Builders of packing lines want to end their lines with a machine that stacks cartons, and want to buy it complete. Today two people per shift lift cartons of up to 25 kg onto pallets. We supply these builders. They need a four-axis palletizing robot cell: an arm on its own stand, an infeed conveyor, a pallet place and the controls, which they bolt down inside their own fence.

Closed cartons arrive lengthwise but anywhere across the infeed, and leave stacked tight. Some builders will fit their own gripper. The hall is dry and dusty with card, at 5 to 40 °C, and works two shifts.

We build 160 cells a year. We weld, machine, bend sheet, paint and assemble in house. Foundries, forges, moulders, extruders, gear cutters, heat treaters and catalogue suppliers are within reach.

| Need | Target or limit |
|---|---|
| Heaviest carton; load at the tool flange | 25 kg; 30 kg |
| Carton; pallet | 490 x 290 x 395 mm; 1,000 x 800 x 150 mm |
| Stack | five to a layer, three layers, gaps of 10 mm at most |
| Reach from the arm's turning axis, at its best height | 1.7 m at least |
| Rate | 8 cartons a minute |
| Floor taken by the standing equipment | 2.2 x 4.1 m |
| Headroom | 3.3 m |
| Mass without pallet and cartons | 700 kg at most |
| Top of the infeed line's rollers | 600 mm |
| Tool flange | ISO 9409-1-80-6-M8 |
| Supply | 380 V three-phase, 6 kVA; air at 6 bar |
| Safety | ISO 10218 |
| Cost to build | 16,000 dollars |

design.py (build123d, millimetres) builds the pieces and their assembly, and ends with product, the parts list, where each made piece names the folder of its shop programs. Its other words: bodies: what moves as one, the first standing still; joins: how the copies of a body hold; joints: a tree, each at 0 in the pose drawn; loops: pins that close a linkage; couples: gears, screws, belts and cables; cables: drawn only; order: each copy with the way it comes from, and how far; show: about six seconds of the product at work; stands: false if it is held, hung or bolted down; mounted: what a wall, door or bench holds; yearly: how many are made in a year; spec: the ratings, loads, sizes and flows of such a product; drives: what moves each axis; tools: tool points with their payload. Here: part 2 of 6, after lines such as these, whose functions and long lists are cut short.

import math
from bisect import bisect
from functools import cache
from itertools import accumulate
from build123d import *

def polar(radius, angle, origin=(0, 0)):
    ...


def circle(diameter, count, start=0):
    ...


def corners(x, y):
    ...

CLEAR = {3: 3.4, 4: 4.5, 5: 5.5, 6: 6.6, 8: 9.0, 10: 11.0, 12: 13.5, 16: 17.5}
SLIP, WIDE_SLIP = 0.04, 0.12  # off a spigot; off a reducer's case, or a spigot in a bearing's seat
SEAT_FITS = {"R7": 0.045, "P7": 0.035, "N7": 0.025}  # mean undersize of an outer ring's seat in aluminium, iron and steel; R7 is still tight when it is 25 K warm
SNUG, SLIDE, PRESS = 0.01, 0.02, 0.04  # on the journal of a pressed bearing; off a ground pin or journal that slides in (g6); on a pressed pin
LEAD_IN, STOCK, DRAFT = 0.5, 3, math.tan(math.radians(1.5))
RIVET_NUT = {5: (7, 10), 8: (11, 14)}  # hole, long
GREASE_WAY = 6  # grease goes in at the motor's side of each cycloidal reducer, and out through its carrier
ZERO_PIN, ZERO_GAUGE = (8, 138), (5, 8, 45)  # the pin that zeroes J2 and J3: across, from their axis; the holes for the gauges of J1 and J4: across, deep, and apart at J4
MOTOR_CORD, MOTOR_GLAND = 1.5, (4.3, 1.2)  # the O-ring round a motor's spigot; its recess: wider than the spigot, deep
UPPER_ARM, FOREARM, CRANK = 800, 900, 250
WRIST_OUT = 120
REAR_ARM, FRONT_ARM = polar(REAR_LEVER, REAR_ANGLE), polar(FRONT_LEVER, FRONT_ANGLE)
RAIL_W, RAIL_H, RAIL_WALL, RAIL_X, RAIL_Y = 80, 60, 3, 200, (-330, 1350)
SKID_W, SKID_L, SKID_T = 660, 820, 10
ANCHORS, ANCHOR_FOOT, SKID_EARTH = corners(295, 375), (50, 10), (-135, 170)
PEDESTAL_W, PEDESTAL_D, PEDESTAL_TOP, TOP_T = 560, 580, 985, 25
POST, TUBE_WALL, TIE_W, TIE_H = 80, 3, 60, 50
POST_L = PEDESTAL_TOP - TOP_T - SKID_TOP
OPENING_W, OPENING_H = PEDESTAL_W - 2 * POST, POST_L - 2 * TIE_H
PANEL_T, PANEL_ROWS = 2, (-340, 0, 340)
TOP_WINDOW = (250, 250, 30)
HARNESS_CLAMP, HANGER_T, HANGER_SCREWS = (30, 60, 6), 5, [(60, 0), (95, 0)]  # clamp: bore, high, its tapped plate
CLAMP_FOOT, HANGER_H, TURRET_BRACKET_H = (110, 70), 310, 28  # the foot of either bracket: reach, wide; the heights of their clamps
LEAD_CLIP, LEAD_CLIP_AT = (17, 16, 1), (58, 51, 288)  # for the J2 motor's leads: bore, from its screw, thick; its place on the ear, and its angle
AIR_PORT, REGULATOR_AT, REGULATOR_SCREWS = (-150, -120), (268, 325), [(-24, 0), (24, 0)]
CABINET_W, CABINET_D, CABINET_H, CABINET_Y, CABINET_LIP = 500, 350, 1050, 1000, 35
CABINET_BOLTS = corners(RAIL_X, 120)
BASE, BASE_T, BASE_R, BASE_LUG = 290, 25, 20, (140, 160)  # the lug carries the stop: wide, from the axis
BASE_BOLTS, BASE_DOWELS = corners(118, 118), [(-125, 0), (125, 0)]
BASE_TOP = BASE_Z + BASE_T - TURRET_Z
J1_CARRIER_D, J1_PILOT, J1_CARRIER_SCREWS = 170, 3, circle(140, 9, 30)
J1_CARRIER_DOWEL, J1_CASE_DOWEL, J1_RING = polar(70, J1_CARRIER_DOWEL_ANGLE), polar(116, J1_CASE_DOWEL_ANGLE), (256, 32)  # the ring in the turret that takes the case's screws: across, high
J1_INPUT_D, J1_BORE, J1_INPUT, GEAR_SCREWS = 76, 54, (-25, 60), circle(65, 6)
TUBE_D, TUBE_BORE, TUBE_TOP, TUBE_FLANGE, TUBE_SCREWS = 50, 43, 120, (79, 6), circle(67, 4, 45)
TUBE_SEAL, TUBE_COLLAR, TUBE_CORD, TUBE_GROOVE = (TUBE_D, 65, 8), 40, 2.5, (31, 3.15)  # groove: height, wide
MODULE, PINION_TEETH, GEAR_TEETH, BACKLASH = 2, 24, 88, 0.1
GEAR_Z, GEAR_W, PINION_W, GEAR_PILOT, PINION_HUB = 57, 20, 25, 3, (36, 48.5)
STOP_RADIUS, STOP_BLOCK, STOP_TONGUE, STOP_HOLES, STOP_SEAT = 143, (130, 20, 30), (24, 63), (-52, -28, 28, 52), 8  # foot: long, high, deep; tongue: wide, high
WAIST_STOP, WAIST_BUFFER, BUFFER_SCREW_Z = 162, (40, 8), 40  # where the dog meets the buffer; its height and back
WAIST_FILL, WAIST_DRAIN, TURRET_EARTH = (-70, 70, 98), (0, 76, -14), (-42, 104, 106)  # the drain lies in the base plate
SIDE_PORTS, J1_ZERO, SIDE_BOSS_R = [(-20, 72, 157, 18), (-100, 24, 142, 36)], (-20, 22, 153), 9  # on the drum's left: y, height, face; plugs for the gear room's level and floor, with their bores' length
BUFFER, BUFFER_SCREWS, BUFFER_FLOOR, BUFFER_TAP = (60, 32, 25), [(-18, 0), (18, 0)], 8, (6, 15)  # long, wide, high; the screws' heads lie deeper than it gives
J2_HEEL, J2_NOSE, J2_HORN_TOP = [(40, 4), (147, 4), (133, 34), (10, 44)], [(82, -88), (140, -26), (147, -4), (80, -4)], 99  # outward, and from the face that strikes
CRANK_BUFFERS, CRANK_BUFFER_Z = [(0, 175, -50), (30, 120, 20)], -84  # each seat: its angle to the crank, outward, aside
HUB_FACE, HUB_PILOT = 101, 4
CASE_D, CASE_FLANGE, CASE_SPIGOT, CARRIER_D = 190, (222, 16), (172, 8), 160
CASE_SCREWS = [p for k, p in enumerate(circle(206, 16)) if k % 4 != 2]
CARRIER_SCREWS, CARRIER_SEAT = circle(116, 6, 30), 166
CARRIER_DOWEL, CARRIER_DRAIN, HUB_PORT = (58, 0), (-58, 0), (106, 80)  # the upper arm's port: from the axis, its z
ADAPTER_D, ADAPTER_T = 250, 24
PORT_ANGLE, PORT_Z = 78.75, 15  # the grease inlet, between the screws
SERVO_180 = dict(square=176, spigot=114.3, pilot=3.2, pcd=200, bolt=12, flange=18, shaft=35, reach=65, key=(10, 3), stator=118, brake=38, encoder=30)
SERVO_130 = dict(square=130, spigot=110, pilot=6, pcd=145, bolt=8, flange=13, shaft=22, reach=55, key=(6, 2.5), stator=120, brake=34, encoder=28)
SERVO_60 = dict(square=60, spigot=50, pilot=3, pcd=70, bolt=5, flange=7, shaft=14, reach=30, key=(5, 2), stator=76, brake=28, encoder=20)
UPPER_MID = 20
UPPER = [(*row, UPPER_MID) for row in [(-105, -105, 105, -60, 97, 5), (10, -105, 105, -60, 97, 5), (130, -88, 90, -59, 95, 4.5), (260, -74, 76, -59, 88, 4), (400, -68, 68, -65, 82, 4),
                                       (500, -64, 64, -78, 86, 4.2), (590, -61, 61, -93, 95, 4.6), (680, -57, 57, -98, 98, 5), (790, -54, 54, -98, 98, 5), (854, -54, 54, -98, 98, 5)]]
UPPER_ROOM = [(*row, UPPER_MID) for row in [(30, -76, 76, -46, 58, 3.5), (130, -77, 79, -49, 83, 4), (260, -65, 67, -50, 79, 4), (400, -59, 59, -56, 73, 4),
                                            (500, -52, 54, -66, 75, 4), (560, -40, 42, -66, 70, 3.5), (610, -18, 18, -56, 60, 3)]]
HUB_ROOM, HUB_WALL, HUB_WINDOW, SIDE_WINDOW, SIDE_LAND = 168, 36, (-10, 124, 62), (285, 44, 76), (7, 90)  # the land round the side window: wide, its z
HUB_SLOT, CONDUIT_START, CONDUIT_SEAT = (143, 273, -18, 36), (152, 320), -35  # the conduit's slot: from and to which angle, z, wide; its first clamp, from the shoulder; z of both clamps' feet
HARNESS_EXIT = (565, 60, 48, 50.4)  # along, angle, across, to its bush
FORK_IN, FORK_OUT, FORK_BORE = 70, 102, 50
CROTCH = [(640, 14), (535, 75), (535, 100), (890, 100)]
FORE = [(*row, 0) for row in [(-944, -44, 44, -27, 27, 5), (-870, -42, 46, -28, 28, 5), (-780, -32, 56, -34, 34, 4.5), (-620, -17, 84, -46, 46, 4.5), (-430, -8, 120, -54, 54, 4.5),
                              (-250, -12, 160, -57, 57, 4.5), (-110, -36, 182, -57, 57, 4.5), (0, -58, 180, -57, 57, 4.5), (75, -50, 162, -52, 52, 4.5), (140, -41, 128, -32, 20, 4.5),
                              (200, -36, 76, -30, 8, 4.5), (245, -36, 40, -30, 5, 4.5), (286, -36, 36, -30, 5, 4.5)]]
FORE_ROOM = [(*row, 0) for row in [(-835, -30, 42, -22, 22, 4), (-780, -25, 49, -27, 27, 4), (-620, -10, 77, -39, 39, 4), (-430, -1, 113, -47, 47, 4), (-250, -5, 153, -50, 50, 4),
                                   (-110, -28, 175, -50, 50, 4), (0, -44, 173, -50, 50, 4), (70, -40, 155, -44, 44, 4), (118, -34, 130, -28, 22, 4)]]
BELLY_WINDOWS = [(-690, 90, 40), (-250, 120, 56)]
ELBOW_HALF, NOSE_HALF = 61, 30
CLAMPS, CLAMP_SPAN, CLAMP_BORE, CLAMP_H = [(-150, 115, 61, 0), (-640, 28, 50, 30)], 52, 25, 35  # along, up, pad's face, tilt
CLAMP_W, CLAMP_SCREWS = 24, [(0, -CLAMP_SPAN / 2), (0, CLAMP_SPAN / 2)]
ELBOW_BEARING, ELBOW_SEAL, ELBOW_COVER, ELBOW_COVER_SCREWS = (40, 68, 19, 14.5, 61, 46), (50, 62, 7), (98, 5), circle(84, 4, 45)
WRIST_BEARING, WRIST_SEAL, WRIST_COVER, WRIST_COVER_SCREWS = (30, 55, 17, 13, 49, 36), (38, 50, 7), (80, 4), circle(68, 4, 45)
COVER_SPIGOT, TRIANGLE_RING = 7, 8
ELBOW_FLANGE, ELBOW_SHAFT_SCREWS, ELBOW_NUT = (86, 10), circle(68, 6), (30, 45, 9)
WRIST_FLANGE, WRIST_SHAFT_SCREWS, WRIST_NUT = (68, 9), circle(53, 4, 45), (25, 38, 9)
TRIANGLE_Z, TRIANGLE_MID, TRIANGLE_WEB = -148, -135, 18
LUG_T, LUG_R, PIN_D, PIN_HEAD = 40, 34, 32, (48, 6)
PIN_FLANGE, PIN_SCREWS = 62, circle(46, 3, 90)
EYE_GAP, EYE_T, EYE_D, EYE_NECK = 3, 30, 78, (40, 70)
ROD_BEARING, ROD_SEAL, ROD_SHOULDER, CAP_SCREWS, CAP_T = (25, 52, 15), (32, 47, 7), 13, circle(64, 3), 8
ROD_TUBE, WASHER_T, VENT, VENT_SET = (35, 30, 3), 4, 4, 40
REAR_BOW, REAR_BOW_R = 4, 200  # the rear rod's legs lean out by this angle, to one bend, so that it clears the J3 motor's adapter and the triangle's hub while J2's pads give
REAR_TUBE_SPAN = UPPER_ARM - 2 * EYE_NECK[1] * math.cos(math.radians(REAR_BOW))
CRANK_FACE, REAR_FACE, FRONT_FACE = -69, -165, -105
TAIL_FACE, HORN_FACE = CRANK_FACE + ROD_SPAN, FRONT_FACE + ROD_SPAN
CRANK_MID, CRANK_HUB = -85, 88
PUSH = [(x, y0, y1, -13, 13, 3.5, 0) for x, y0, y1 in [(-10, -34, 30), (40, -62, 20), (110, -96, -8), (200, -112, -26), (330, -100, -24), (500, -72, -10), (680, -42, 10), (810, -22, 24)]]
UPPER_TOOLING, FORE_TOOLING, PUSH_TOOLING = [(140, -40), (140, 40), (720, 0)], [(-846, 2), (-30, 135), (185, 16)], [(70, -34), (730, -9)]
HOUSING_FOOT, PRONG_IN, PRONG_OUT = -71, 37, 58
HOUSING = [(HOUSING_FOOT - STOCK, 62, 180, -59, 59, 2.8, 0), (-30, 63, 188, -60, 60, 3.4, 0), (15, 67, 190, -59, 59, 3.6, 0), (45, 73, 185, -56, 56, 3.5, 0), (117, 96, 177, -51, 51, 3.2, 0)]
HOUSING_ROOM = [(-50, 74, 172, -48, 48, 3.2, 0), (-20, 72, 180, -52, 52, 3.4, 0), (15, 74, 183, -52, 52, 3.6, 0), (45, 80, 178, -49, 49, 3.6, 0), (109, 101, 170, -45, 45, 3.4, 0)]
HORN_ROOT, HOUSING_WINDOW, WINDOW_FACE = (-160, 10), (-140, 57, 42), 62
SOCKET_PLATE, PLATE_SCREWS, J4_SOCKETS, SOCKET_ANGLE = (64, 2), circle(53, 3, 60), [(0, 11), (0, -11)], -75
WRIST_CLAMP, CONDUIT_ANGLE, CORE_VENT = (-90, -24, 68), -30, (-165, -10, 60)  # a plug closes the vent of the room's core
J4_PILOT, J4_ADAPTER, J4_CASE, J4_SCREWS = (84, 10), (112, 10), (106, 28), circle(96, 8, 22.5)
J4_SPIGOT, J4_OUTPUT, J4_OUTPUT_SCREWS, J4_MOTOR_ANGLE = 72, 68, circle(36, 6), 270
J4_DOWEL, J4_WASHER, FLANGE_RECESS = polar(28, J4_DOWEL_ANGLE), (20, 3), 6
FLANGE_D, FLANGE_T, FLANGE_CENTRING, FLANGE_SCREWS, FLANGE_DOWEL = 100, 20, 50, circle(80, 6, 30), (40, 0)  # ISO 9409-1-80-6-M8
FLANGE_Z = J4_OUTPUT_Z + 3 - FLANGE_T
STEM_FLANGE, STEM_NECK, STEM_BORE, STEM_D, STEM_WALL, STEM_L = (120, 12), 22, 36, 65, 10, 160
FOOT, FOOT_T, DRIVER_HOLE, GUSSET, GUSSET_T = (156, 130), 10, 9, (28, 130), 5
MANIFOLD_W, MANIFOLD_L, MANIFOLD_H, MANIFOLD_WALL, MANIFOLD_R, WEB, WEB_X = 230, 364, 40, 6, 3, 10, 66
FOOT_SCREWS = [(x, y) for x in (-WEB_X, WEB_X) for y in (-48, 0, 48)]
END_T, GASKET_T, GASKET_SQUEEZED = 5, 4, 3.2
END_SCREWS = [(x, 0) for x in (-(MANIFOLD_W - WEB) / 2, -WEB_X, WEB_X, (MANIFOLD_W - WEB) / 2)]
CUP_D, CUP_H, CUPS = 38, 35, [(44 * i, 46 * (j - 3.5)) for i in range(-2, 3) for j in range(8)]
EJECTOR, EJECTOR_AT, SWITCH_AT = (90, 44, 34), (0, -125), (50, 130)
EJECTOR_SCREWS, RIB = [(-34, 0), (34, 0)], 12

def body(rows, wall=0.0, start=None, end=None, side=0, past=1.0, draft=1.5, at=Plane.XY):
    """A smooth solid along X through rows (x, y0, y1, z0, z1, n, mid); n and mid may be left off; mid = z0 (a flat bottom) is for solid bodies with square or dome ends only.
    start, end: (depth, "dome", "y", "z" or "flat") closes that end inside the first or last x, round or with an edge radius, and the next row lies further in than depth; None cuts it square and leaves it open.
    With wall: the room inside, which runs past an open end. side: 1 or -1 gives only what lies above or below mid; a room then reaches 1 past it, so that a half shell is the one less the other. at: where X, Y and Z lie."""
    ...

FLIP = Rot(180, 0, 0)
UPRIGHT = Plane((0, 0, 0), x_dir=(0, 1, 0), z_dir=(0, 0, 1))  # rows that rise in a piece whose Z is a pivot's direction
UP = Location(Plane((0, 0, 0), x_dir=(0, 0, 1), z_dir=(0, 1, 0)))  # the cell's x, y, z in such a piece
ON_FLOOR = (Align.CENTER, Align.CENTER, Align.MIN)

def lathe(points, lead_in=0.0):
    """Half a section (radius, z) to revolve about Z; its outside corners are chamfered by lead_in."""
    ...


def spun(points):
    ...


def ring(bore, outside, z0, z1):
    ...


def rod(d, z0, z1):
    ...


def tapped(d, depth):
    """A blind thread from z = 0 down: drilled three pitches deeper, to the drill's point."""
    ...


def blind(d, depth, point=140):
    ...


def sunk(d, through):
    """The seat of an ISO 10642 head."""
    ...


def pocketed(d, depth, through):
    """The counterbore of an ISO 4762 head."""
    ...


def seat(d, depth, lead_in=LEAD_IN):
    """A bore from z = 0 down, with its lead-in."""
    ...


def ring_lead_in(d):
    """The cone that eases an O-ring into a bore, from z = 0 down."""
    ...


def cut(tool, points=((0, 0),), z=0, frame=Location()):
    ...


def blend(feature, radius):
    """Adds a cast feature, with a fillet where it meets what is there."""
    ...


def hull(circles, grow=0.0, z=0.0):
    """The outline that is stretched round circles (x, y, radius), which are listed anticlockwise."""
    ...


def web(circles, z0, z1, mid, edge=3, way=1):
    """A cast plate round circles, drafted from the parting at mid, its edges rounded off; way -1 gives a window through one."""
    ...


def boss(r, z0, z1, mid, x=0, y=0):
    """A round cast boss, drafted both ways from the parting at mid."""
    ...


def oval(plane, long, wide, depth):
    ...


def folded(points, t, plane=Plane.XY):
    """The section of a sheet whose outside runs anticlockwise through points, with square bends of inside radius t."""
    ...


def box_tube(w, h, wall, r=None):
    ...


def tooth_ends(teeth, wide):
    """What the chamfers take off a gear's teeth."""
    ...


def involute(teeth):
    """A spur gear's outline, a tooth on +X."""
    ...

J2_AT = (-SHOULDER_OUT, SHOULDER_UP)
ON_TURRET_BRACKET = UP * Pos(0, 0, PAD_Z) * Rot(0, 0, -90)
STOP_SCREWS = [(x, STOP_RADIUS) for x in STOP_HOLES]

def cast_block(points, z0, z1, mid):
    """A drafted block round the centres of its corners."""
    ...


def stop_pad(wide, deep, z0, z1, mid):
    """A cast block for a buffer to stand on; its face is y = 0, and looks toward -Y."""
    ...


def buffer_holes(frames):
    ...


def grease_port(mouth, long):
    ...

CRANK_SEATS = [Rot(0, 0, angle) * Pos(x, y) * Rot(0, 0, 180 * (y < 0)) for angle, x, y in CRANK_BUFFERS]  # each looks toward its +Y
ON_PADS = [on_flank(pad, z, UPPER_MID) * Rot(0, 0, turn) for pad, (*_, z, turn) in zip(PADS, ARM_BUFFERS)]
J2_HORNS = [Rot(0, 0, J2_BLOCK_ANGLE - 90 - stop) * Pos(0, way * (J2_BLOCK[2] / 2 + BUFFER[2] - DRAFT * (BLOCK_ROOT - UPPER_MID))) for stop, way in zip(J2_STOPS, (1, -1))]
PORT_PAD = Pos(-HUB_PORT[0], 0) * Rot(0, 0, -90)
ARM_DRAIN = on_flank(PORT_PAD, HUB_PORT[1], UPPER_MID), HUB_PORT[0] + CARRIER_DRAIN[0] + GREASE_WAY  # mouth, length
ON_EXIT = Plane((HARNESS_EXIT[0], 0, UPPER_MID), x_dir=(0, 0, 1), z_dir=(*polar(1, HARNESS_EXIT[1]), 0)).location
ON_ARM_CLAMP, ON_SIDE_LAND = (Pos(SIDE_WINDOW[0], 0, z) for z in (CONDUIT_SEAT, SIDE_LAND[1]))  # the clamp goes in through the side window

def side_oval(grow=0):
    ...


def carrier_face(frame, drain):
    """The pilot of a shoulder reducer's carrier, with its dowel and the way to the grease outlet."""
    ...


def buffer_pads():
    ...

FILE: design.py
@cache
def upper_arm_skin():
    with BuildPart() as part:
        add(body(UPPER, start=(105, "z"), end=(54, "z")))
        blend(boss(90, UPPER_MID + 30, HUB_FACE + STOCK, UPPER_MID + 30), 3)
        blend(boss(46, -FORK_OUT - STOCK, FORK_OUT + STOCK, UPPER_MID, UPPER_ARM), 3)
        add(buffer_pads())
        cut(Solid.extrude(Face(hull([(x, y, 2) for x, y in corners(BUFFER[0] / 2, BUFFER[1] / 2)])), (0, 0, 10)), frame=ON_PADS[0])
        add([frame * cast_block(outline, UPPER_MID - 4, J2_HORN_TOP, UPPER_MID) for frame, outline in zip(J2_HORNS, (J2_HEEL, J2_NOSE))])
        add(PORT_PAD * stop_pad(32, 44, UPPER_MID - 4, HUB_PORT[1] + 13, UPPER_MID))
        add(ON_SIDE_LAND * web(side_oval(SIDE_LAND[0]), -20, 0, -20, edge=0))
    return part.part


@cache
def upper_arm_prints():
    """The cores that reach the outside: the fork's gap, the hub's mouth and the cable windows."""
    gap = Wire.make_polygon([*CROTCH, *((x, -y) for x, y in CROTCH[::-1])])
    narrowed = [Pos(0, 0, z) * gap.offset_2d(-DRAFT * abs(z - UPPER_MID), Kind.INTERSECTION) for z in (-FORK_IN, FORK_IN)]
    fork = Solid.make_loft([narrowed[0], Pos(0, 0, UPPER_MID) * gap, narrowed[1]], ruled=True) - buffer_pads()[1]
    x, long, wide = HUB_WINDOW
    return [fork, boss(HUB_ROOM / 2, -90, HUB_FACE - HUB_WALL, UPPER_MID), boss(32, 40, HUB_FACE + 28, 40),
            oval(Plane((x, 40, UPPER_MID), x_dir=(1, 0, 0), z_dir=(0, 1, 0)), long, wide, 90),
            ON_SIDE_LAND * web(side_oval(), -40, 22, 0, edge=0)]


def hub_slot():
    """The conduit's way through the hub's rim, over all of J2's swing."""
    first, last, z, wide = HUB_SLOT
    inner, outer = HUB_ROOM / 2 - 14, HUB_ROOM / 2 + 28
    with BuildPart() as slot:
        revolve(Rot(0, 0, first) * lathe(ring(2 * inner, 2 * outer, z - wide / 2, z + wide / 2)), Axis.Z, last - first)
        add([Solid.make_cylinder(wide / 2 - 0.5, outer - inner - 4, Plane((*polar(inner + 1, angle), z), z_dir=(*polar(1, angle), 0))) for angle in (first, last)])
    return slot.part


@cache
def upper_arm_core():
    with BuildPart() as core:
        add(body(UPPER_ROOM, start=(12, "flat"), end=(10, "dome")))
        cut(web([(x, y, 13) for x, y in CLAMP_SCREWS], -30, 0, -30, edge=0), frame=ON_ARM_CLAMP)
        add([*upper_arm_prints(), hub_slot()])
        add(ON_EXIT * rod(HARNESS_EXIT[2], 0, 70))
    return core.part


def make_upper_arm():
    with BuildPart() as part:
        add(upper_arm_skin())
        add(upper_arm_core(), mode=Mode.SUBTRACT)
        cut(rod(190, HUB_FACE, HUB_FACE + 10))
        carrier_face(Location(), ARM_DRAIN)
        cut(rod(ZERO_PIN[0], HUB_FACE - 22, HUB_FACE), [(ZERO_PIN[1], 0)])
        cut(rod(12, HUB_FACE - HUB_WALL - 1, HUB_FACE), CARRIER_SCREWS)
        for frame in (Pos(UPPER_ARM, 0), Pos(UPPER_ARM, 0) * FLIP):
            cut(rod(104, FORK_OUT, FORK_OUT + 10), frame=frame)
            cut(seat(FORK_BORE, FORK_OUT - FORK_IN + 1), z=FORK_OUT, frame=frame)
        cut(tapped(6, 14), ELBOW_SHAFT_SCREWS, FORK_OUT, Pos(UPPER_ARM, 0) * FLIP)
        buffer_holes(ON_PADS)
        cut(tapped(5, 12), CLAMP_SCREWS, frame=ON_ARM_CLAMP)
        cut(rod(CLEAR[6], -FORK_OUT, FORK_OUT), UPPER_TOOLING)
    return part.part


ON_CLAMPS = [(Pos(x, y) * Rot(0, 0, tilt), face) for x, y, face, tilt in CLAMPS]


@cache
def forearm_skin():
    with BuildPart() as part:
        add(body(FORE, start=(44, "z"), end=(36, "z")))
        blend(boss(ELBOW_COVER[0] / 2 + 1, -ELBOW_HALF - STOCK, ELBOW_HALF + STOCK, 0), 3)
        add(boss(WRIST_COVER[0] / 2 + 1, -NOSE_HALF - STOCK, NOSE_HALF + STOCK, 0, -FOREARM))
        add(boss(LUG_R - 2, TAIL_FACE, TAIL_FACE + LUG_T + STOCK, 0, CRANK))
        for frame, face in ON_CLAMPS:
            blend(frame * web([(x, y, 13) for x, y in CLAMP_SCREWS], 20, face + STOCK, 20, edge=0), 3)
    return part.part


@cache
def forearm_prints():
    return [oval(Plane((x, 30, 0), x_dir=(1, 0, 0), z_dir=(0, -1, 0)), long, wide, 85) for x, long, wide in BELLY_WINDOWS] + [
        boss(ELBOW_BEARING[4] / 2 - 5, -90, 90, 0), boss(WRIST_BEARING[4] / 2 - 5, -55, 55, 0, -FOREARM)]


@cache
def forearm_core():
    with BuildPart() as core:
        add(body(FORE_ROOM, start=(14, "dome"), end=(14, "dome")))
        add(rod(96, -70, 70), mode=Mode.SUBTRACT)
        add(Solid.make_box(60, 40, 140, Plane((-30, -70, -70))), mode=Mode.SUBTRACT)
        for frame, face in ON_CLAMPS:
            cut(web([(x, y, 14) for x, y in CLAMP_SCREWS], face - 20, face + 10, face), frame=frame)
        add(forearm_prints()[:2])
    return core.part


def cup_seat(bearing, half, frame, fit):
    """Half a hub: the cup of a taper roller bearing is pressed in to a shoulder."""
    cut([seat(bearing[1] - SEAT_FITS[fit], COVER_SPIGOT + bearing[2]), rod(bearing[4], -half - 1, 0)], z=half, frame=frame)


def make_forearm():
    with BuildPart() as part:
        add(forearm_skin())
        add([forearm_core(), *forearm_prints()[2:]], mode=Mode.SUBTRACT)
        for x, half, bearing, screws, d in ((0, ELBOW_HALF, ELBOW_BEARING, ELBOW_COVER_SCREWS, 5), (-FOREARM, NOSE_HALF, WRIST_BEARING, WRIST_COVER_SCREWS, 4)):
            for frame in (Pos(x, 0), Pos(x, 0) * FLIP):
                cut(rod(110, half, half + 6), frame=frame)
                cup_seat(bearing, half, frame, "R7")
                cut(tapped(d, 2.5 * d), screws, half, frame)
        cut(rod(68, TAIL_FACE + LUG_T, TAIL_FACE + LUG_T + 6), [(CRANK, 0)])
        cut(seat(PIN_D, LUG_T + 1), [(CRANK, 0)], TAIL_FACE + LUG_T)
        cut(tapped(5, 12), PIN_SCREWS, TAIL_FACE + LUG_T, Pos(CRANK, 0))
        for frame, face in ON_CLAMPS:
            cut(rod(CLAMP_SPAN + 32, face, face + 6), frame=frame)
            cut(tapped(5, 12), CLAMP_SCREWS, face, frame)
        cut(rod(CLEAR[6], -ELBOW_HALF, ELBOW_HALF), FORE_TOOLING)
    return part.part


ON_CRANK = [frame * Pos(0, 0, CRANK_BUFFER_Z) * Rot(-90, 0, 0) for frame in CRANK_SEATS]
CRANK_FLAT = (BUFFER[0] + 6, 50)  # what is milled for a buffer
CRANK_DRAIN = Pos(-CRANK_HUB - 0.5, 0, CRANK_MID) * Rot(0, -90, 0), CRANK_HUB + CARRIER_DRAIN[0] + GREASE_WAY


@cache
def crank_skin():
    with BuildPart() as part:
        add(boss(CRANK_HUB, -HUB_FACE - STOCK, CRANK_FACE - 3, CRANK_MID))
        blend(web([(0, 0, 82), (CRANK, 0, LUG_R - 4)], CRANK_MID - 11, CRANK_MID + 10, CRANK_MID), 2)
        blend(boss(LUG_R, CRANK_FACE - LUG_T - STOCK, CRANK_FACE, CRANK_MID, CRANK), 2.5)
        x, z = BUFFER[0] / 2 - 3, (CRANK_BUFFER_Z - BUFFER[1] / 2, CRANK_BUFFER_Z + BUFFER[1] / 2)
        for frame, deep in zip(CRANK_SEATS, (22, 56)):
            add(frame * cast_block([(-x, -22), (x, -deep), (x, STOCK - 4), (-x, STOCK - 4)], *z, CRANK_MID))
        cut(spun([(0, -110), (38, -110), (36, CRANK_MID), (38, -60), (0, -60)]))
    return part.part


def make_crank():
    with BuildPart() as part:
        add(crank_skin())
        cut(rod(184, HUB_FACE, HUB_FACE + 6), frame=FLIP)
        carrier_face(FLIP, CRANK_DRAIN)
        cut(rod(ZERO_PIN[0], 60, HUB_FACE), [(ZERO_PIN[1], 0)], frame=FLIP)
        cut(rod(12, 60, HUB_FACE), CARRIER_SCREWS, frame=FLIP)
        cut(rod(76, 0, 6), [(CRANK, 0)], LUG_T - CRANK_FACE, FLIP)
        cut(seat(PIN_D, LUG_T + 1), [(CRANK, 0)], LUG_T - CRANK_FACE, FLIP)
        with Locations(*ON_CRANK):
            Box(*CRANK_FLAT, 16, align=ON_FLOOR, mode=Mode.SUBTRACT)
        buffer_holes(ON_CRANK)
    return part.part


def rod_end_bores(frame, fit):
    """Seats of the bearing and the seal, and the cap's threads, from the cap's face down."""
    cut(seat(ROD_BEARING[1] - SEAT_FITS[fit], EYE_GAP + EYE_T - ROD_SHOULDER), frame=frame)
    cut(seat(ROD_SEAL[1], EYE_T), z=EYE_T, frame=frame * FLIP)
    cut(tapped(5, 12), CAP_SCREWS, frame=frame)


PUSH_ENDS = [Pos(0, 0, EYE_T / 2), Pos(UPPER_ARM, 0, -EYE_T / 2) * Rot(0, 180, 0)]


@cache
def push_rod_skin():
    with BuildPart() as part:
        add(body(PUSH))
        for frame in PUSH_ENDS:
            blend(frame * boss(EYE_D / 2, -EYE_T, STOCK, -EYE_T / 2), 1.5)
    return part.part


def make_push_rod():
    with BuildPart() as part:
        add(push_rod_skin())
        for frame in PUSH_ENDS:
            cut(rod(EYE_D + 6, 0, 6), frame=frame)
            rod_end_bores(frame, "R7")
        cut(rod(CLEAR[6], -EYE_T, EYE_T), PUSH_TOOLING)
    return part.part


@cache
def triangle_skin():
    z0, z1 = TRIANGLE_MID - TRIANGLE_WEB / 2, TRIANGLE_MID + TRIANGLE_WEB / 2
    with BuildPart() as part:
        add(web([(0, 0, 38), (*REAR_ARM, 26), (*FRONT_ARM, 26)], z0, z1, TRIANGLE_MID))
        add(web([(0, 70, 18), (110, 108, 8), (-122, 114, 8)], z0 - 0.5, z1 + 0.5, TRIANGLE_MID, way=-1), mode=Mode.SUBTRACT)
        blend(boss(WRIST_COVER[0] / 2 + 1, TRIANGLE_Z - NOSE_HALF - STOCK, TRIANGLE_Z + NOSE_HALF + STOCK, TRIANGLE_MID), 2)
        blend(boss(LUG_R, REAR_FACE, REAR_FACE + LUG_T + STOCK, TRIANGLE_MID, *REAR_ARM), 2.5)
        blend(boss(LUG_R, FRONT_FACE - LUG_T - STOCK, FRONT_FACE, TRIANGLE_MID, *FRONT_ARM), 2.5)
    return part.part


def make_triangle():
    with BuildPart() as part:
        add(triangle_skin())
        for frame in (Pos(0, 0, TRIANGLE_Z), Pos(0, 0, TRIANGLE_Z) * FLIP):
            cut(rod(90, NOSE_HALF, NOSE_HALF + 6), frame=frame)
            cup_seat(WRIST_BEARING, NOSE_HALF, frame, "P7")
            cut(tapped(4, 10), WRIST_COVER_SCREWS, NOSE_HALF, frame)
        for frame in (Pos(*REAR_ARM, REAR_FACE + LUG_T), Pos(*FRONT_ARM, FRONT_FACE - LUG_T) * FLIP):
            cut(rod(76, 0, 6), frame=frame)
            cut(seat(PIN_D, LUG_T + 1), frame=frame)
        cut(tapped(5, 12), PIN_SCREWS, LUG_T - FRONT_FACE, Pos(*FRONT_ARM) * FLIP)
    return part.part


UNDER_HOUSING = Pos(-WRIST_OUT, HOUSING_FOOT) * UP * FLIP
ON_WINDOW, ON_WRIST_CLAMP = Pos(*HOUSING_WINDOW[:2], WINDOW_FACE) * Rot(0, 0, SOCKET_ANGLE), Pos(WRIST_CLAMP) * Rot(0, 0, CONDUIT_ANGLE)
WRIST_VENT = Pos(CORE_VENT), 24  # mouth, length


@cache
def wrist_housing_skin():
    way = Vector(*FRONT_ARM) - Vector(*HORN_ROOT)
    horn = [(0, -32, 30, -50, 10, 3, -24), (60, -30, 28, -58, -8, 3, -34), (120, -25, 25, -65, -28, 3, -46), (way.length, -24, 24, -66, -33, 3, -49)]
    with BuildPart() as part:
        add(body(HOUSING, end=(46, "dome"), at=UPRIGHT))
        blend(web([(0, 0, 34), (-105, -12, 50)], -PRONG_OUT + 3, PRONG_OUT - 3, 0, edge=5), 4)
        add(boss(WRIST_FLANGE[0] / 2 + 2, -PRONG_OUT - STOCK, PRONG_OUT + STOCK, 0))
        add(boss(SOCKET_PLATE[0] / 2, 5, WINDOW_FACE + STOCK, 5, *HOUSING_WINDOW[:2]))
        add(ON_WRIST_CLAMP * web([(0, y, 13) for _, y in CLAMP_SCREWS], -22, STOCK, -22, edge=0))
        add(WRIST_VENT[0] * boss(8, -14, 0, -14))
        add(body(horn, at=Plane((*HORN_ROOT, 0), x_dir=way, z_dir=(0, 0, 1))))
        blend(boss(LUG_R - 2, HORN_FACE, HORN_FACE + LUG_T + STOCK, HORN_FACE + LUG_T / 2, *FRONT_ARM), 2.5)
    return part.part


@cache
def wrist_housing_cores():
    """The motor's room with its mouth and cable window, and the fork's gap."""
    with BuildPart() as room:
        add(body(HOUSING_ROOM, start=(5, "flat"), end=(38, "dome"), at=UPRIGHT))
        with Locations(UNDER_HOUSING):
            add(rod(J4_PILOT[0] - 2 * STOCK, -35, 30))
        add(Pos(*HOUSING_WINDOW[:2]) * rod(HOUSING_WINDOW[2], 10, 80))
    return room.part, web([(65, 62, 12), (-60, 62, 12), (-44, -62, 12), (65, -62, 12)], -PRONG_IN, PRONG_IN, 0, edge=0)


def make_wrist_housing():
    with BuildPart() as part:
        add(wrist_housing_skin())
        add(wrist_housing_cores(), mode=Mode.SUBTRACT)
        cut(rod(160, 0, 6), frame=UNDER_HOUSING)
        cut(seat(J4_PILOT[0], 30), frame=UNDER_HOUSING)
        cut(tapped(5, 15), J4_SCREWS, frame=UNDER_HOUSING)
        for frame in (Location(), FLIP):
            cut(rod(80, PRONG_OUT, PRONG_OUT + 6), frame=frame)
            cut(seat(WRIST_SEAL[0], PRONG_OUT - PRONG_IN + 1), z=PRONG_OUT, frame=frame)
        cut(tapped(5, 14), WRIST_SHAFT_SCREWS, PRONG_OUT, FLIP)
        cut(rod(70, 0, 6), [FRONT_ARM], HORN_FACE + LUG_T)
        cut(seat(PIN_D, LUG_T + 1), [FRONT_ARM], HORN_FACE + LUG_T)
        cut(tapped(5, 12), PIN_SCREWS, HORN_FACE + LUG_T, Pos(*FRONT_ARM))
        cut(rod(SOCKET_PLATE[0] + 6, 0, 6), frame=ON_WINDOW)
        cut(tapped(4, 7), PLATE_SCREWS, frame=ON_WINDOW)
        cut(rod(CLAMP_SPAN + 30, 0, 6), frame=ON_WRIST_CLAMP)
        cut(tapped(5, 12), CLAMP_SCREWS, frame=ON_WRIST_CLAMP)
        grease_port(*WRIST_VENT)
    return part.part


# ---- Waist ----

BASE_DRAIN = Pos(0, BASE_LUG[1], WAIST_DRAIN[2]) * Rot(-90, 0, 0), BASE_LUG[1] - WAIST_DRAIN[1] + GREASE_WAY
BASE_ZERO = Pos(BASE / 2, J1_ZERO[0], -BASE_T / 2) * Rot(0, 90, 0)  # at J1 = 0 it lies plumb under the hole in the turret's drum; no stop's blow passes through either


def make_base_plate():
    with BuildPart() as part:
        with BuildSketch() as outline:
            RectangleRounded(BASE, BASE, BASE_R)
            Rectangle(*BASE_LUG, align=(Align.CENTER, Align.MIN))
            fillet([v for v in outline.vertices() if abs(abs(v.X) - BASE_LUG[0] / 2) < 1], 5)
        extrude(amount=-BASE_T)
        cut(seat(J1_CARRIER_D, J1_PILOT))
        cut(seat(J1_BORE, BASE_T), z=-J1_PILOT)
        cut(ring_lead_in(J1_BORE), z=BASE_T, frame=FLIP)
        for d, points in ((CLEAR[16], BASE_BOLTS), (12, BASE_DOWELS + STOP_SCREWS), (CLEAR[12], J1_CARRIER_SCREWS), (8, [J1_CARRIER_DOWEL]), (5, TUBE_SCREWS)):
            cut(rod(d, -BASE_T, 0), points)
        cut(blind(GREASE_WAY, 15), [WAIST_DRAIN[:2]], -J1_PILOT)
        grease_port(*BASE_DRAIN)
        cut(blind(*ZERO_GAUGE[:2]), frame=BASE_ZERO)
    return part.part


def stop_outline(stock=0):
    (long, high, _), (wide, top) = STOP_BLOCK, STOP_TONGUE
    with BuildSketch() as outline:
        with Locations((0, -stock)):
            Rectangle(long, high + stock, align=(Align.CENTER, Align.MIN))
            Rectangle(wide, top + stock, align=(Align.CENTER, Align.MIN))
        fillet([v for v in outline.vertices() if v.Y > 1], 3)
    return outline.sketch


def make_stop_block():
    """One stands on the base plate, and one hangs under the turret as its dog. The drive's peak, 10.5 kN, bends the tongue by 80 MPa.
    A crash at full speed and reach, 450 J, goes half into the buffer and half into the tongues, which yield by 1.5 mm at 70 kN; their screws shear at 240."""
    _, high, deep = STOP_BLOCK
    with BuildPart() as part:
        extrude(stop_outline(), deep)
        cut(pocketed(12, high - STOP_SEAT, high), [(x, -deep / 2) for x in STOP_HOLES], high, Rot(-90, 0, 0))
        cut(tapped(6, 14), [(0, BUFFER_SCREW_Z)], deep)
    return part.part


def waist_buffer_section():
    """A saddle round the fixed tongue, seen from above; the dog lies flat on either flank."""
    inner, outer, half, slant = STOP_RADIUS - STOP_BLOCK[2] / 2, STOP_RADIUS + STOP_BLOCK[2] / 2, STOP_TONGUE[0] / 2, math.radians(180 - WAIST_STOP)
    flank = [(half, outer), (half, inner), *((y * math.tan(slant) - half / math.cos(slant), y) for y in (inner, outer + WAIST_BUFFER[1]))]
    return [(x, y - STOP_RADIUS) for x, y in flank + [(-x, y) for x, y in flank[::-1]]]


def make_waist_buffer():
    with BuildPart() as part:
        with BuildSketch():
            Polygon(*waist_buffer_section(), align=None)
        extrude(amount=WAIST_BUFFER[0] / 2, both=True)
        cut(rod(CLEAR[6], 0, STOP_BLOCK[2]), frame=Pos(0, 0, BUFFER_SCREW_Z - STOP_TONGUE[1] + WAIST_BUFFER[0] / 2) * Rot(-90, 0, 0))
    return part.part


def make_buffer():
    with BuildPart() as part:
        Box(*BUFFER, align=ON_FLOOR)
        cut(pocketed(BUFFER_TAP[0], BUFFER[2] - BUFFER_FLOOR, BUFFER[2]), BUFFER_SCREWS, BUFFER[2])
    return part.part

def make_cable_tube():  # its collar's O-ring seals the bore of the reducer
    top, (flange, t), (z, wide) = TUBE_TOP - BASE_TOP + BASE_T, TUBE_FLANGE, TUBE_GROOVE
    r, collar = (TUBE_D - SLIP) / 2, (J1_BORE - SLIP) / 2
    groove = [(collar, z - wide / 2), (TUBE_D / 2, z - wide / 2), (TUBE_D / 2, z + wide / 2), (collar, z + wide / 2)]
    with BuildPart() as part:
        revolve(lathe([(TUBE_BORE / 2, -t), (flange / 2, -t), (flange / 2, 0), (collar, 0), *groove, (collar, TUBE_COLLAR), (r, TUBE_COLLAR + 4), (r, top), (TUBE_BORE / 2, top)], 1), Axis.Z)
        cut(rod(CLEAR[5], -t, 0), TUBE_SCREWS)
    return part.part


def make_centre_gear():
    with BuildPart() as part:
        extrude(involute(GEAR_TEETH), GEAR_W, dir=(0, 0, 1))
        cut(tooth_ends(GEAR_TEETH, GEAR_W))
        cut(rod(J1_BORE, 0, GEAR_W))
        cut(seat(J1_INPUT_D + SLIP, GEAR_PILOT), frame=FLIP)
        cut(spun([(0, 0), (76, 0), (68, -8), (0, -8)]), z=GEAR_W)
        cut(rod(CLEAR[5], 0, GEAR_W), GEAR_SCREWS)
    return part.part


def make_pinion():  # its hub bears on the shoulder of the motor's shaft
    shaft, (wide, high), (hub, long) = SERVO_130["shaft"], SERVO_130["key"], PINION_HUB
    with BuildPart() as part:
        extrude(involute(PINION_TEETH), PINION_W, dir=(0, 0, 1))
        cut(tooth_ends(PINION_TEETH, PINION_W))
        revolve(lathe([(0, 1), (hub / 2, 1), (hub / 2, long), (0, long)], LEAD_IN), Axis.Z)
        cut(seat(shaft + 0.02, long), z=long)
        Box(shaft / 2 + high + 0.3, wide + 0.02, long, align=(Align.MIN, Align.CENTER, Align.MIN), mode=Mode.SUBTRACT)
    return part.part


def washer(d, t, screw_d):
    with BuildPart() as part:
        extrude(Face(Wire.make_circle(d / 2), [Wire.make_circle(CLEAR[screw_d] / 2)]), t)
    return part.part


def make_end_washer():  # holds a bearing or the pinion on its shaft
    return washer(PIN_D - 2, WASHER_T, 8)


def make_j4_washer():  # holds the wave generator against the shoulder of the motor's shaft
    return washer(*J4_WASHER, 5)


# ---- Shoulder, elbow and wrist ----

ADAPTER_PORT = Rot(0, 0, PORT_ANGLE) * Pos(ADAPTER_D / 2, 0, PORT_Z) * Rot(0, 90, 0), (ADAPTER_D - SERVO_180["spigot"]) / 2 + 2


def make_motor_adapter():
    spigot, recess, r = SERVO_180["spigot"] / 2, CASE_SPIGOT[0] / 2, ADAPTER_D / 2
    gland = [(spigot + MOTOR_GLAND[0] / 2, ADAPTER_T), (spigot + MOTOR_GLAND[0] / 2, ADAPTER_T - MOTOR_GLAND[1]), (spigot, ADAPTER_T - MOTOR_GLAND[1])]
    with BuildPart() as part:
        revolve(lathe([(spigot, CASE_SPIGOT[1] + 1), (recess, CASE_SPIGOT[1] + 1), (recess, 0), (r, 0), (r, ADAPTER_T - 5), (r - 5, ADAPTER_T), *gland], 1), Axis.Z)
        cut(pocketed(8, 9, ADAPTER_T), CASE_SCREWS, ADAPTER_T)
        cut(rod(12, 0, ADAPTER_T), circle(SERVO_180["pcd"], 4, 45))
        grease_port(*ADAPTER_PORT)
    return part.part


def nut_end(journal, nut, z, way):
    """A shaft's end from its last shoulder at z: relief and fine thread for a lock nut."""
    r, end = nut[0] / 2, z + way * (nut[2] + 7)
    shoulder = [(journal / 2, z)] if journal - nut[0] > 0.5 else [(r - SLIP / 2, z)]
    return [*shoulder, (r - 1.2, z), (r - 1.2, z + way * 3), (r, z + way * 3), (r, end - way * 1.2), (r - 1.2, end), (0, end)]


ELBOW_INNER, WRIST_INNER = ELBOW_HALF - COVER_SPIGOT, NOSE_HALF - COVER_SPIGOT  # the bearings' outer faces
ELBOW_NUT_Z, WRIST_NUT_Z, TRIANGLE_NUT_Z = FORK_OUT + 2, PRONG_OUT + 2, TRIANGLE_Z - WRIST_INNER - TRIANGLE_RING


def make_elbow_shaft():  # it slides through the cones, which its nuts then clamp on their spacers
    (flange, t), seal, journal, neck = ELBOW_FLANGE, (ELBOW_SEAL[0] - SLIP) / 2, (ELBOW_BEARING[0] - SLIDE) / 2, (ELBOW_NUT[0] - SLIP) / 2
    small_seal, small, face = (WRIST_SEAL[0] - SLIP) / 2, (WRIST_BEARING[0] - SLIDE) / 2, TRIANGLE_Z + WRIST_INNER
    with BuildPart() as part:
        revolve(lathe([*nut_end(2 * small, WRIST_NUT, TRIANGLE_NUT_Z + 2, -1)[::-1], (small, face), (small_seal, face), (small_seal, -FORK_OUT - t), (flange / 2, -FORK_OUT - t), (flange / 2, -FORK_OUT),
                       (seal, -FORK_OUT), (seal, -ELBOW_INNER), (journal, -ELBOW_INNER), (journal, ELBOW_INNER - 1), (neck, ELBOW_INNER - 1), *nut_end(2 * neck, ELBOW_NUT, ELBOW_NUT_Z - 4, 1)], LEAD_IN), Axis.Z)
        cut(pocketed(6, 6, t), ELBOW_SHAFT_SCREWS, FORK_OUT + t, FLIP)
    return part.part


def make_wrist_shaft():
    (flange, t), seal, journal, neck = WRIST_FLANGE, (WRIST_SEAL[0] - SLIP) / 2, (WRIST_BEARING[0] - SLIDE) / 2, (WRIST_NUT[0] - SLIP) / 2
    with BuildPart() as part:
        revolve(lathe([(0, -PRONG_OUT - t), (flange / 2, -PRONG_OUT - t), (flange / 2, -PRONG_OUT), (seal, -PRONG_OUT), (seal, -WRIST_INNER), (journal, -WRIST_INNER), (journal, WRIST_INNER - 1),
                       (neck, WRIST_INNER - 1), *nut_end(2 * neck, WRIST_NUT, WRIST_NUT_Z - 4, 1)], LEAD_IN), Axis.Z)
        cut(pocketed(5, 5, t), WRIST_SHAFT_SCREWS, PRONG_OUT + t, FLIP)
    return part.part


def bush(bore, outside, length):
    with BuildPart() as part:
        revolve(lathe(ring(bore, outside, 0, length), LEAD_IN), Axis.Z)
    return part.part


def make_elbow_sleeve():  # the seal runs on it, and the nut presses it on the bearing
    return bush(ELBOW_NUT[0], ELBOW_SEAL[0] - SLIP, ELBOW_NUT_Z - ELBOW_INNER)


def make_wrist_sleeve():
    return bush(WRIST_NUT[0], WRIST_SEAL[0] - SLIP, WRIST_NUT_Z - WRIST_INNER)


def make_triangle_ring():  # brings the nut out of the hub, where spanner and key reach it
    return bush(WRIST_BEARING[0] + 0.1, WRIST_NUT[1], TRIANGLE_RING)


def cone_spacer(bearing, inner):
    """Faced to the measured gap between two cones, less 0.03 of preload. Its collar keeps it in line in the hub until the shaft comes."""
    bore, _, width, _, shoulder, outside = bearing
    half = [(bore / 2 + 0.1, width - inner), (outside / 2, width - inner), (outside / 2, -2), (shoulder / 2 - 0.5, -2)]
    with BuildPart() as part:
        revolve(lathe(half + [(r, -z) for r, z in half[::-1]], LEAD_IN), Axis.Z)
    return part.part


def make_elbow_spacer():
    return cone_spacer(ELBOW_BEARING, ELBOW_INNER)


def make_wrist_spacer():
    return cone_spacer(WRIST_BEARING, WRIST_INNER)


def seal_cover(bearing, seal, flange, screws, d):
    """Its spigot centres it in the hub; the lip seal sits inside it."""
    spigot, lip = (bearing[1] - WIDE_SLIP) / 2, seal[0] / 2 + 1
    with BuildPart() as part:
        revolve(lathe([(seal[1] / 2, -COVER_SPIGOT), (spigot, -COVER_SPIGOT), (spigot, 0), (flange[0] / 2, 0), (flange[0] / 2, flange[1]), (lip, flange[1]), (lip, 1), (seal[1] / 2, 1)], LEAD_IN), Axis.Z)
        cut(sunk(d, flange[1]), screws, flange[1])
    return part.part


def make_elbow_cover():
    return seal_cover(ELBOW_BEARING, ELBOW_SEAL, ELBOW_COVER, ELBOW_COVER_SCREWS, 5)


def make_wrist_cover():
    return seal_cover(WRIST_BEARING, WRIST_SEAL, WRIST_COVER, WRIST_COVER_SCREWS, 4)


def make_triangle_cap():
    spigot, room, deep, (flange, t) = (WRIST_BEARING[1] - WIDE_SLIP) / 2, 23.5, TRIANGLE_RING + WRIST_NUT[2], WRIST_COVER
    with BuildPart() as part:
        revolve(lathe([(room, -COVER_SPIGOT), (spigot, -COVER_SPIGOT), (spigot, 0), (flange / 2, 0), (flange / 2, t), (28, t), (26, deep + 3), (0, deep + 3), (0, deep), (room, deep)], LEAD_IN), Axis.Z)
        cut(sunk(4, t), WRIST_COVER_SCREWS, t)
    return part.part


J4_ZEROS = [Pos(-d / 2, 0, -J4_ADAPTER[1] / 2 - drop) * Rot(0, -90, 0) for d, drop in ((J4_ADAPTER[0], 0), (FLANGE_D, ZERO_GAUGE[2]))]  # one above the other at J4 = 0
FLANGE_ZERO = Pos(0, 0, -FLANGE_Z) * J4_ZEROS[1]


def make_j4_adapter():
    pilot, motor, (flange, t) = (J4_PILOT[0] - SLIP) / 2, SERVO_60["spigot"] / 2, J4_ADAPTER
    with BuildPart() as part:
        revolve(lathe([(motor, -t + 4), (J4_SPIGOT / 2, -t + 4), (J4_SPIGOT / 2, -t), (flange / 2, -t), (flange / 2, 0), (pilot, 0), (pilot, J4_PILOT[1]), (motor, J4_PILOT[1])], LEAD_IN), Axis.Z)
        cut(rod(CLEAR[5], -t, 0), J4_SCREWS)
        cut(tapped(5, 11), circle(SERVO_60["pcd"], 4, 45 + J4_MOTOR_ANGLE), J4_PILOT[1])
        cut(blind(*ZERO_GAUGE[:2]), frame=J4_ZEROS[0])
    return part.part


def make_tool_flange():  # its face is ISO 9409-1-80-6-M8
    r, centring, pilot = (FLANGE_D - SLIP) / 2, FLANGE_CENTRING / 2, J4_OUTPUT / 2
    with BuildPart() as part:
        revolve(lathe([(0, FLANGE_RECESS), (centring, FLANGE_RECESS), (centring, 0), (r, 0), (r, FLANGE_T), (pilot, FLANGE_T), (pilot, FLANGE_T - 3), (0, FLANGE_T - 3)], LEAD_IN), Axis.Z)
        cut(pocketed(6, 6, FLANGE_T), J4_OUTPUT_SCREWS, -FLANGE_RECESS, FLIP)
        cut(blind(5, 7), [J4_DOWEL], FLANGE_T - 3)
        cut(blind(*ZERO_GAUGE[:2]), frame=FLANGE_ZERO)
        cut(rod(8, 0, FLANGE_T), FLANGE_SCREWS)
        cut(blind(8, 11), [FLANGE_DOWEL], frame=FLIP)
    return part.part


# ---- Rods ----

JOURNAL_END = ROD_SHOULDER + ROD_BEARING[2]


def pin_section(head, edge, shank, journal):
    """The seal runs on the step beyond the lug, and the bearing sits on the end."""
    t, land, end = PIN_HEAD[1], (PIN_D - SLIP) / 2, JOURNAL_END - 0.5
    step = [(shank / 2, -2), (land, -1), (land, ROD_SHOULDER)] if shank > PIN_D else [(shank / 2, ROD_SHOULDER)]
    return lathe([(0, -LUG_T - t), (head / 2 - edge, -LUG_T - t), (head / 2, -LUG_T - t + edge), (head / 2, -LUG_T), (shank / 2, -LUG_T), *step, (journal / 2, ROD_SHOULDER), (journal / 2, end), (0, end)], LEAD_IN)


def make_rod_pin():  # pressed into its lug on the bench
    with BuildPart() as part:
        revolve(pin_section(PIN_HEAD[0], 2, PIN_D + PRESS, ROD_BEARING[0] + SNUG), Axis.Z)
        cut(tapped(8, 15), z=JOURNAL_END - 0.5)
    return part.part


def make_flanged_pin():  # slides through lug and bearing on the standing robot, and is screwed to the lug
    with BuildPart() as part:
        revolve(pin_section(PIN_FLANGE, 1, PIN_D - SLIDE, ROD_BEARING[0] - SLIDE), Axis.Z)
        cut(tapped(8, 15), z=JOURNAL_END - 0.5)
        cut(sunk(5, PIN_HEAD[1]), PIN_SCREWS, LUG_T + PIN_HEAD[1], FLIP)
    return part.part


def make_rod_cap():
    spigot, room, deep = (ROD_BEARING[1] - WIDE_SLIP) / 2, 22, EYE_GAP + EYE_T - JOURNAL_END
    with BuildPart() as part:
        revolve(lathe([(room, -deep), (spigot, -deep), (spigot, 0), (EYE_D / 2, 0), (EYE_D / 2, CAP_T), (0, CAP_T), (0, 5), (room, 5)], LEAD_IN), Axis.Z)
        cut(sunk(5, CAP_T), CAP_SCREWS, CAP_T)
    return part.part


def make_rod_eye():
    with BuildPart() as part:
        with BuildSketch() as outline:
            Circle(EYE_D / 2)
            Rectangle(EYE_NECK[1], EYE_NECK[0], align=(Align.MIN, Align.CENTER))
            fillet([v for v in outline.vertices() if 0 < v.X < EYE_NECK[1] - 1 and abs(v.Y) > 1], 30)
        extrude(amount=-EYE_T)
        rod_end_bores(Location(), "N7")
    return part.part


def length_of(section, length):
    with BuildPart() as part:
        extrude(section, length / 2, both=True)
    return part.part


def vented(section, length):
    """A tube that is welded shut at both ends."""
    with BuildPart() as part:
        extrude(section, length / 2, both=True)
        cut(rod(VENT, 0, 60), frame=Pos(0, 0, length / 2 - VENT_SET) * Rot(0, 90, 0))
    return part.part


def make_front_rod_tube():
    return vented(box_tube(*ROD_TUBE), FOREARM - 2 * EYE_NECK[1])


REAR_TUBE_FOOT = Pos(0, 0, -REAR_TUBE_SPAN / 2) * Rot(0, REAR_BOW, 0)


def make_rear_rod_tube():  # it bows toward +X, away from the upper arm
    half = REAR_TUBE_SPAN / 2
    section = REAR_TUBE_FOOT * box_tube(*ROD_TUBE)
    with BuildPart() as part:
        with BuildLine(Plane.XZ) as path:
            FilletPolyline((0, -half), (half * math.tan(math.radians(REAR_BOW)), 0), (0, half), radius=REAR_BOW_R)
        sweep(section, path.line)
        cut(rod(VENT, 0, 60), frame=REAR_TUBE_FOOT * Pos(0, 0, VENT_SET) * Rot(0, 90, 0))
    return part.part


# ---- Vacuum head ----

def make_stem_flange():
    """Centres on the rim of the ISO 9409-1-80-6-M8 flange. The tube is butt-welded right through to its bevelled neck, on the spigot as backing, and the seam is dressed flush.
    A swing with 25 kg at 10 m/s2 bends it by 120 N m one way, and by as much the other way as it brakes: a range of 11.6 MPa, where it bears 14 for good."""
    (d, t), r, spigot, bevel = STEM_FLANGE, STEM_D / 2, STEM_D / 2 - STEM_WALL - 0.2, STEM_WALL - 2
    bore, seam = STEM_BORE / 2, -t - STEM_NECK
    neck = [(bore, seam - 6), (spigot, seam - 6), (spigot, seam), (r - bevel, seam), (r, seam + bevel), (r, -t - 2), (r + 0.8, -t)]
    with BuildPart() as part:
        revolve(lathe([*neck, (d / 2, -t), (d / 2, 3), (FLANGE_D / 2, 3), (FLANGE_D / 2, 0), (bore, 0)], LEAD_IN), Axis.Z)
        cut(rod(CLEAR[8], -t, 0), FLANGE_SCREWS)
        cut(rod(8, -t, 0), [FLANGE_DOWEL])
    return part.part


def round_tube(d, wall, length):
    with BuildSketch() as section:
        Circle(d / 2)
        Circle(d / 2 - wall, mode=Mode.SUBTRACT)
    return length_of(section.sketch, length)


def make_stem_tube():
    return round_tube(STEM_D, STEM_WALL, STEM_L)


def plate(w, h, t, r, *holes):
    """A flat piece on z = 0 with (diameter, places) of holes."""
    with BuildPart() as part:
        with BuildSketch():
            RectangleRounded(w, h, r)
            for d, points in holes:
                with Locations(*points):
                    Circle(d / 2, mode=Mode.SUBTRACT)
        extrude(amount=t)
    return part.part


def make_stem_foot():  # the larger holes let a driver through to the flange's screws
    return plate(*FOOT, FOOT_T, 10, (CLEAR[5], FOOT_SCREWS), (DRIVER_HOLE, FLANGE_SCREWS), (40, [(0, 0)]))


def make_gusset():
    with BuildPart() as part:
        with BuildSketch():
            Polygon((6, 0), (GUSSET[0], 0), (GUSSET[0], 8), (6, GUSSET[1]), (0, GUSSET[1]), (0, 6), align=None)
        extrude(amount=GUSSET_T)
    return part.part


CHAMBERS = [(-MANIFOLD_W / 2 + WEB, -WEB_X - WEB / 2), (-WEB_X + WEB / 2, WEB_X - WEB / 2), (WEB_X + WEB / 2, MANIFOLD_W / 2 - WEB)]


def manifold_section():
    """Three chambers; two ribs under the roof keep the ejector's screws out of the vacuum."""
    with BuildSketch(Plane.XZ) as section:
        RectangleRounded(MANIFOLD_W, MANIFOLD_H, MANIFOLD_R)
        for x0, x1 in CHAMBERS:
            with Locations(((x0 + x1) / 2, 0)):
                RectangleRounded(x1 - x0, MANIFOLD_H - 2 * MANIFOLD_WALL, MANIFOLD_R, mode=Mode.SUBTRACT)
        with Locations(*[(x, MANIFOLD_H / 2) for x, _ in EJECTOR_SCREWS]):
            RectangleRounded(WEB, MANIFOLD_WALL + RIB, MANIFOLD_R, align=(Align.CENTER, Align.MAX))
    return section.sketch


def make_manifold():  # an extrusion
    top = MANIFOLD_H / 2
    with BuildPart() as part:
        extrude(manifold_section(), MANIFOLD_L / 2, both=True)
        cut(rod(6, -top, -top + MANIFOLD_WALL), CUPS)
        cut(tapped(5, 13), FOOT_SCREWS + shifted(EJECTOR_SCREWS, EJECTOR_AT), top)
        cut(rod(10, top - MANIFOLD_WALL, top), [EJECTOR_AT])
        cut(rod(5, top - MANIFOLD_WALL, top), [SWITCH_AT])
        for way in (90, -90):
            cut(tapped(5, 12), END_SCREWS, MANIFOLD_L / 2, Rot(way, 0, 0))
    return part.part


def make_end_plate():
    return plate(MANIFOLD_W + 6, MANIFOLD_H, END_T, 3, (CLEAR[5], END_SCREWS))


def make_end_gasket():  # its windows join the chambers across the ends of the webs
    with BuildPart() as part:
        with BuildSketch():
            RectangleRounded(MANIFOLD_W + 6, MANIFOLD_H, 3)
            with Locations((0, 10), (0, -10)):
                RectangleRounded(MANIFOLD_W - 2 * WEB, 8, 3, mode=Mode.SUBTRACT)
            with Locations(*END_SCREWS):
                Circle(CLEAR[5] / 2, mode=Mode.SUBTRACT)
        extrude(amount=GASKET_T)
    return part.part


# ---- Skid, pedestal and cabinet ----

RAIL_MID, CABINET_MID = sum(RAIL_Y) / 2, CABINET_Y + CABINET_D / 2


def make_skid_rail():  # Z along it, Y down
    with BuildPart() as part:
        extrude(box_tube(RAIL_W, RAIL_H, RAIL_WALL), (RAIL_Y[1] - RAIL_Y[0]) / 2, both=True)
        for _, y in CABINET_BOLTS[1:3]:
            cut(rod(RIVET_NUT[8][0], 0, RAIL_H), frame=Pos(0, 0, CABINET_MID + y - RAIL_MID) * Rot(90, 0, 0))
    return part.part


def make_skid_plate():
    return plate(SKID_W, SKID_L, SKID_T, 40, (20, ANCHORS), (6, [*shifted(REGULATOR_SCREWS, REGULATOR_AT), SKID_EARTH, *((y, -x) for x, y in HANGER_SCREWS)]))


def make_anchor_foot():  # takes an M16 floor anchor
    return round_tube(*ANCHOR_FOOT, RAIL_H)


def make_post():
    with BuildPart() as part:
        extrude(box_tube(POST, POST, TUBE_WALL), POST_L / 2, both=True)
        for z in PANEL_ROWS:
            cut(rod(RIVET_NUT[5][0], 0, POST), frame=Pos(0, 0, z) * Rot(0, 90, 0))
    return part.part


def make_front_tie():
    return vented(box_tube(TIE_W, TIE_H, TUBE_WALL), OPENING_W)


def make_side_tie():
    return vented(box_tube(TIE_W, TIE_H, TUBE_WALL), PEDESTAL_D - 2 * POST)


def make_top_plate():
    with BuildPart() as part:
        with BuildSketch():
            RectangleRounded(PEDESTAL_W + 2 * PANEL_T, PEDESTAL_D, 6)
            RectangleRounded(*TOP_WINDOW, mode=Mode.SUBTRACT)
        extrude(amount=TOP_T)
    return part.part


def on_upright(high):
    return Pos(HARNESS_CLAMP[1] / 2, 0, high) * Rot(0, -90, 0)


def clamp_bracket(high):
    """An angle that holds a harness clamp on the waist's axis."""
    face, (reach, wide) = HARNESS_CLAMP[1] / 2, CLAMP_FOOT
    with BuildPart() as part:
        extrude(Plane.XZ * folded([(face, high + 12), (face, 0), (reach, 0)], HANGER_T), wide / 2, both=True)
        cut(rod(CLEAR[6], 0, HANGER_T), HANGER_SCREWS)
        cut(rod(CLEAR[5], -HANGER_T, 0), CLAMP_SCREWS, frame=on_upright(high))
    return part.part


def make_harness_hanger():  # stands on the skid, where the harness's twist begins
    return clamp_bracket(HANGER_H)


ON_WING = (ON_TURRET_BRACKET.inverse() * Pos(*polar(*CONDUIT_START, J2_AT), CONDUIT_SEAT) * Rot(0, 0, CONDUIT_START[1] - 180))  # the conduit points at the shoulder's axis
ON_EAR = Pos(*LEAD_CLIP_AT[:2], HANGER_T) * Rot(0, 0, LEAD_CLIP_AT[2])
